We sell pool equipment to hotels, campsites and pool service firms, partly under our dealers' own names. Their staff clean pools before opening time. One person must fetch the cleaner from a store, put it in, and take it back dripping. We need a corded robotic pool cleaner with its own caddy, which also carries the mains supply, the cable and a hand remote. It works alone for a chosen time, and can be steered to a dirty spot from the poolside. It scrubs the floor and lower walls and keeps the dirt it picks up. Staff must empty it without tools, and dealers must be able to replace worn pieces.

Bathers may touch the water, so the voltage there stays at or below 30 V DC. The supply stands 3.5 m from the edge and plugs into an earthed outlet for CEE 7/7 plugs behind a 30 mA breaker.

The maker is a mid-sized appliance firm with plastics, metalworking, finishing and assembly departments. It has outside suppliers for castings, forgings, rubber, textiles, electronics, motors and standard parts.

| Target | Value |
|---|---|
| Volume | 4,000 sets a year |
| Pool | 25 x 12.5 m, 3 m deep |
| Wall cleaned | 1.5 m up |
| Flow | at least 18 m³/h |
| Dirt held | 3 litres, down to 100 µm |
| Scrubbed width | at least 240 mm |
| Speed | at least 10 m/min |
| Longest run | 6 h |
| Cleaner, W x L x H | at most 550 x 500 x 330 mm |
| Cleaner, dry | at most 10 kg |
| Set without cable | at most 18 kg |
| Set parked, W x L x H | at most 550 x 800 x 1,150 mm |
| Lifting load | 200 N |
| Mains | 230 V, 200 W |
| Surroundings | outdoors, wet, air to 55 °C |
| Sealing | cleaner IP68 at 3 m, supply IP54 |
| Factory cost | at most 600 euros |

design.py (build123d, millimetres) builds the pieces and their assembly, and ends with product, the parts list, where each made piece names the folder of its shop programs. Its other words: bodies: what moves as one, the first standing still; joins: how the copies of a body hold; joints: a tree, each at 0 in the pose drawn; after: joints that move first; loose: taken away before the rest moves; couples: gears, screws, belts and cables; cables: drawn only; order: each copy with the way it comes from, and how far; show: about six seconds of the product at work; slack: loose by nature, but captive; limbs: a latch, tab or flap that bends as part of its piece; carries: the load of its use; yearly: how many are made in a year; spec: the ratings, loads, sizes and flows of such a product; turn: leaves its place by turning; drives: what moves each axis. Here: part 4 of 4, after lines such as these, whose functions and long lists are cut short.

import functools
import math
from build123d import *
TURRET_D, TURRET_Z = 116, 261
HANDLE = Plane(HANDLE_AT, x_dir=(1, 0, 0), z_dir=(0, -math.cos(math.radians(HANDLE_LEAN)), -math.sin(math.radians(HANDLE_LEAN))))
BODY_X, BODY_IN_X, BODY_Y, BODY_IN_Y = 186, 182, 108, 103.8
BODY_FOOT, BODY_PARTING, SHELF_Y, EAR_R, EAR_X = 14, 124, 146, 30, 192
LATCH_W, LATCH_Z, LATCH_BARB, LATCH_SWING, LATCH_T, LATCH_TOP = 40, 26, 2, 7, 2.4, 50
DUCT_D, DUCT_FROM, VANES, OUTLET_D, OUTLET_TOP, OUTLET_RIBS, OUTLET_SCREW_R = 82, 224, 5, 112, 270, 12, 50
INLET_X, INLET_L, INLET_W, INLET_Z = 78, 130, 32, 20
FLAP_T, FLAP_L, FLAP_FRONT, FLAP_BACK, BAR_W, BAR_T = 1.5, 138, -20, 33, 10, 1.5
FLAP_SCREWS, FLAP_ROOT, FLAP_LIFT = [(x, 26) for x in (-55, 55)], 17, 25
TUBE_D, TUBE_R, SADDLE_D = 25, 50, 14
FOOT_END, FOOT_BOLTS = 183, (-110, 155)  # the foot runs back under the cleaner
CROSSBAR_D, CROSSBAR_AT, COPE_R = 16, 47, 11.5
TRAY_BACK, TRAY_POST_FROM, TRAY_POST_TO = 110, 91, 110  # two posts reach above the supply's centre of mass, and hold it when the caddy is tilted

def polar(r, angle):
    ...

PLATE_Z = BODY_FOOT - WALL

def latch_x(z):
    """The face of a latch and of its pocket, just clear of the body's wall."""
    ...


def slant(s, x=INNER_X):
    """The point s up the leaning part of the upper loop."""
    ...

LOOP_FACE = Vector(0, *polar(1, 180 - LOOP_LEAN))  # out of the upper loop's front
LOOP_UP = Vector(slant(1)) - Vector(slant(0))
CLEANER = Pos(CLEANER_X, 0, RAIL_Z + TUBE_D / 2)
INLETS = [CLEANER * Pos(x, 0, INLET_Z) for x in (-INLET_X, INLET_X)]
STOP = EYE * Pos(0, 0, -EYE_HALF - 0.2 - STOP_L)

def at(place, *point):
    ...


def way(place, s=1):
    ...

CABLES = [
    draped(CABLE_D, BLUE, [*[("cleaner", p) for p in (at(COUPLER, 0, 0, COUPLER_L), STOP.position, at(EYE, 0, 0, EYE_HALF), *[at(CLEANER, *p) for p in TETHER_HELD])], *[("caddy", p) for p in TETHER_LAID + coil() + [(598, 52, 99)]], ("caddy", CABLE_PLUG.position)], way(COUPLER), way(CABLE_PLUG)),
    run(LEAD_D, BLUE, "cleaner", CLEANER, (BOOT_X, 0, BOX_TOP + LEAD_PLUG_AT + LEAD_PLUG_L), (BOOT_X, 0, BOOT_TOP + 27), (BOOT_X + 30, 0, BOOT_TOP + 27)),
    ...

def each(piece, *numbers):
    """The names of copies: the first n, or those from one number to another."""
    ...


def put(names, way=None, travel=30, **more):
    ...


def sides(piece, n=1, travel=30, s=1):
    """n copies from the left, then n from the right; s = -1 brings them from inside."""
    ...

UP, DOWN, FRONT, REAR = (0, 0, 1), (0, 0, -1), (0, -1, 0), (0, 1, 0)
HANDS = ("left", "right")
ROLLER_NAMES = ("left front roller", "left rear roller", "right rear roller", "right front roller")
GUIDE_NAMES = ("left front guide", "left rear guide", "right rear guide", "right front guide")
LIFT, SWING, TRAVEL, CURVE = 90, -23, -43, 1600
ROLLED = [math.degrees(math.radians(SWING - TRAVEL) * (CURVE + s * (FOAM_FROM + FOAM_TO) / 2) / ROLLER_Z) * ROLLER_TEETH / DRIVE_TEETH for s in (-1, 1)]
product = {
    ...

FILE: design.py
    # The pump's suction lifts the inlet flaps; they fall shut when it stops, and keep the dirt in.
    "limbs": [{"name": f"{hand} inlet", "of": f"Inlet flap-{k}", "box": [[-FLAP_L, FLAP_FRONT - 1, -1], [FLAP_L, FLAP_ROOT, FLAP_T + 1]], "at": list(at(inlet, 0, FLAP_ROOT, FLAP_T)),
               "axis": [-1, 0, 0], "range": [0, FLAP_LIFT]} for k, (hand, inlet) in enumerate(zip(HANDS, INLETS), 1)]
    # Pressed in from below, the latches let the base plate and its bag come out.
    + [{"name": f"{hand} latch", "of": "Base plate-1", "box": [[x, y, z] for x, y, z in zip(sorted((s * (latch_x(LATCH_TOP) - LATCH_T - 0.5), s * BODY_X)), (-LATCH_W / 2 - 1, LATCH_W / 2 + 1), (PLATE_Z - 1, LATCH_TOP - 0.5))],
        "at": list(at(CLEANER, s * (latch_x(LATCH_TOP) - LATCH_T), 0, LATCH_TOP - 0.5)), "axis": [0, s, 0], "range": [0, LATCH_SWING]} for hand, s in zip(HANDS, (-1, 1))],
    "cables": CABLES,
    "carries": [{"on": ["Cable hanger-1"], "newtons": 45}],  # the coiled cable
    "order": [
        put("Lower frame-1"), put("Retaining loop-1", UP), *sides("Side loop"), put(each("Axle bracket", 2), DOWN),
        put("Foot loop-1", DOWN, 120),
        *[put(f"Saddle-{2 * j + k}", path=[[0, FOOT_END + SADDLE_D / 2 + 1 - y, 0], [-8 * x, 0, 0], [0, 0, -40]]) for j, x in enumerate((-1, 1)) for k, y in enumerate(FOOT_BOLTS, 1)],
        *[put(each("Frame bolt", 2 * k + 1, 2 * k + 2), (x, 0, 0), 70) for k, x in enumerate((-1, 1))], *sides("Frame nut", 2, 15, -1),
        {"group": "handle frame", "steps": [
            put("Upper loop-1"), put("Crossbar-1", LOOP_FACE, 60, turn={"at": slant(CROSSBAR_AT, 0), "axis": list(LOOP_FACE), "angle": 25}),
            put(each("Saddle", 9, 10), (-1, 0, 0)), put(each("Saddle", 11, 12), (1, 0, 0)), put("Cable hanger-1", path=[list(LOOP_UP * -60), list(LOOP_FACE * 60)]),
            *[put(each("Frame bolt", 9 + 2 * k, 10 + 2 * k), (x, 0, 0), 70) for k, x in enumerate((-1, 1))], *[put(each("Frame nut", 9 + 2 * k, 10 + 2 * k), (-x, 0, 0), 15) for k, x in enumerate((-1, 1))]]},
        put(each("Saddle", 5, 6), (1, 0, 0)), put(each("Saddle", 7, 8), (-1, 0, 0)), put("@handle frame", UP, 130),
        *[put(each("Frame bolt", 5 + 2 * k, 6 + 2 * k), (x, 0, 0), 70) for k, x in enumerate((-1, 1))], *[put(each("Frame nut", 5 + 2 * k, 6 + 2 * k), (-x, 0, 0), 15) for k, x in enumerate((-1, 1))],
        put("Supply tray-1", REAR, 60), *sides("Tray bolt", 2, 40), *[put(each("Tray nut", 2 * k + 1, 2 * k + 2), path=[[-12 * x, 0, 0], [0, 130, 0]]) for k, x in enumerate((-1, 1))],
        put(each("Tube plug", 2), UP, 20), put(each("Tube plug", 3, 4), REAR, 20), put(each("Hanger plug", 2), LOOP_UP, 20),
        put("Caddy axle-1", (1, 0, 0), 360), *sides("Wheel spacer", 1, 60), *sides("Caddy wheel", 1, 45), *sides("Axle cap", 1, 12),
        {"group": "supply", "steps": [
            put("Supply back-1"), put(["Mains switch-1", "Cycle button-1", "Cable socket-1", "Mains gland-1", *each("Light pipe", 3), "Sink seal-1"], REAR),
            put(["Switch nut-1", "Button nut-1", "Socket nut-1", "Mains gland nut-1"], FRONT, 60),
            put("Heat sink-1", REAR), put(each("Sink screw", 6), FRONT, 60), put(["Supply module-1", "Earth washer-1"], FRONT, 60),  # the module sits on heat paste
            put("Earth tag-1", FRONT, 60), put([*each("Module screw", 4), "Earth screw-1"], FRONT, 60),
            put("Panel board-1", FRONT, 50), put(each("Panel screw", 4), FRONT, 50), put(["Case seal-1", *each("Case screw O-ring", 4)], FRONT, 40),
            put("Supply front-1", FRONT, 50), put(each("Case screw", 4) + each("Grip screw", 3), FRONT, 100), put(each("Rubber foot", 4), DOWN, 10)]},
        put("@supply", path=[[0, 0, TRAY_BACK + 2], [0, 130, 0]]),
        put("Mains plug-1", REAR), put("Cable plug-1", UP),  # plugs, coupler and stop come with their cables
        {"group": "remote", "steps": [put("Remote face-1"), put("Keypad-1", FRONT, 20), put("Remote board-1", FRONT, 20), put("Remote seal-1", FRONT, 20), put("Remote back-1", FRONT, 20), put(each("Remote screw", 2), REAR, 20)]},
        put("@remote", REAR),
        {"group": "cleaner", "steps": [
            put("Body-1"), *sides("Drain flap", 2, 15), *sides("Hub bush", 1, 15),
            put("Central support-1", FRONT), put("Central support-2", REAR),
            *[step for k, s in enumerate((-1, 1)) for step in (put(each("Support bolt", 4 * k + 1, 4 * k + 4), (0, -s, 0), 15), put(each("Support nut", 4 * k + 1, 4 * k + 4), (0, s, 0), 8))],

            # Each motor sits on heat paste. Its shaft enters the seal from the dry side, with a fitting sleeve over its flats. The shut box is tested for leaks through its socket.
            {"group": "motor box", "steps": [
                put("Motor box-1"), put("Box socket-1", UP, 20), put("Box socket nut-1", DOWN, 130), put("Controller board-1", DOWN, 130), put(each("Board screw", 4), DOWN, 130),
                *[step for k, x in ((1, -1), (2, 1)) for step in (
                    {"group": f"gearmotor {k}", "steps": [put(f"Drive housing-{k}"), put(f"Shaft seal-{k}", (-x, 0, 0), 15), put([f"Drive gearbox-{k}", f"Drive motor-{k}", f"Gearmotor shaft-{k}"], (-x, 0, 0), 45),
                                                          put(each("Motor screw, thread lock", 4 * k - 3, 4 * k), (x, 0, 0), 40)]},
                    put(f"@gearmotor {k}", path=[[-x * 36, 0, 0], [0, 0, -70]]))],
                *sides("Drive housing O-ring", 1, 30), *sides("Drive housing nut", 1, 30), *sides("Coupling block", 1, 15),
                {"group": "pump unit", "steps": [put("Pump housing-1"), put("Shaft seal-3", DOWN, 15), put(["Pump motor-1", "Pump shaft-1"], DOWN, 75), put(each("Pump screw, thread lock", 4), UP, 30)]},
                put("@pump unit", DOWN, 175), put("Pump housing O-ring-1", UP, 60), put("Pump housing nut-1", UP, 60),
                {"group": "lid", "steps": [put("Box lid-1"), put("Lid gasket-1", UP, 10)]}, put("@lid", DOWN, 15), put(each("Lid screw", 18), DOWN)]},
            put("@motor box", DOWN, 210), *sides("Box screw", 2, 20), put(each("Float", 2), UP, 90), put(["Shell seal-1", "Lead plug-1"], UP, 60),
            {"group": "top", "steps": [
                put("Shell-1"),
                {"group": "handle", "steps": [put("Handle back-1"), put([*each("Handle nut", 4), "Cable eye-1"], HANDLE.z_dir), put("Handle front-1", HANDLE.z_dir), put(each("Handle screw", 5), HANDLE.z_dir)]},
                put("@handle", UP), put(each("Handle bolt", 4), -HANDLE.y_dir, 110)]},
            put("@top", UP, 130), put(each("Shell screw", 4), DOWN, 40), put("Cable boot-1", UP), put("Cable coupler-1", UP), put("Cable stop-1", way(STOP, -1), 15),
            put("Impeller-1", UP, 45), put("Impeller screw, thread lock-1", UP, 35), put("Guide vane-1", UP, 45), put("Outlet cover-1", UP, 15), put(each("Outlet screw", 3), UP, 25),
            *[step for k, name in enumerate(ROLLER_NAMES, 1) for inward in [(1 if k < 3 else -1, 0, 0)] for step in (
                {"group": name, "steps": [put(f"Roller core-{k}"), put(f"Foam sleeve-{k}", -Vector(inward), 165), put(f"Core cap-{k}", inward, 20)]}, put(f"@{name}", DOWN, 110))],
            put(each("Roller axle", 2), (1, 0, 0), 440), *sides("Drive wheel", 1, 45), *sides("Roller wheel", 2, 95),
            *[step for k, name in enumerate(GUIDE_NAMES, 1) for x in [-1 if k < 3 else 1] for step in (
                {"group": name, "steps": [put(f"Guide pin-{k}"), put(f"Guide roller-{k}", (-x, 0, 0), 55)]}, put(f"@{name}", (x, 0, 0), 60))],
            *sides("Guide bolt", 2, 75), *sides("Guide nut", 2, 10, -1),
            # The tracks are endless. They slide over the wheels with the guide pins turned slack, and are tensioned once the side covers are on
            *[put(name, in_place="wound") for name in each("Track", 2)],
            *sides("Wheel flange", 2), *sides("Flange screw", 6, 20), *sides("Baffle plate", 1, 20), *sides("Baffle screw", 3, 20),
            *[step for k, x in ((1, -1), (2, 1)) for step in (
                {"group": f"side {k}", "steps": [put(f"Side cover-{k}"), put(each("Bearing sleeve", 3 * k - 2, 3 * k), (-x, 0, 0), 15)]}, put(f"@side {k}", (x, 0, 0), 65))],
            *sides("Cover bolt", 4, 75), *sides("Cover nut", 4, 7, -1),
            put("Filter screen-1", DOWN, 150), put(each("Screen screw", 4), DOWN, 55),
            {"group": "filter", "steps": [
                put("Base plate-1"), put(each("Inlet flap", 2), UP), put(each("Flap bar", 2), UP), put(each("Flap screw", 4), UP), put(each("Bag wire", 2), UP),
                {"group": "bag", "steps": [put("Bag wall-1"), *sides("Bag end", 1, 10), put("Bag elastic-1", DOWN, 15)]}, put("@bag", UP, 155)]},
            put("@filter", DOWN, 160)]},
        put("@cleaner", path=[[0, 0, LIFT], [0, -520, 0]]),
    ],
    "show": [
        {"move": {"carry.slide": LIFT}, "seconds": 0.6}, {"move": {"carry.turn": SWING}, "seconds": 1.1}, {"move": {"carry.slide": -CLEANER.position.Z}, "seconds": 0.8},
        {"move": {"pump": 720, "left inlet": FLAP_LIFT, "right inlet": FLAP_LIFT}, "seconds": 0.5},
        {"move": {"carry.turn": TRAVEL, "left drive": ROLLED[0], "right drive": ROLLED[1], "pump": 7200}, "seconds": 3, "steady": True},
    ],
    "spec": {"grams": 16200, "ambient": 55, "volts": 230, "watts": 200, "depth_m": 3, "use": "outdoor, wet", "loads": [{"on": "Handle front-1", "newtons": 200, "way": UP}],
             "flows": [{"of": "water", "in": list(at(CLEANER, INLET_X + INLET_L / 8, 0, BODY_FOOT + 2)), "out": list(at(CLEANER, *polar(DUCT_D / 3, 180 / VANES), TURRET_Z)),
                        "open": {f"{hand} inlet": FLAP_LIFT for hand in HANDS}}]},
}
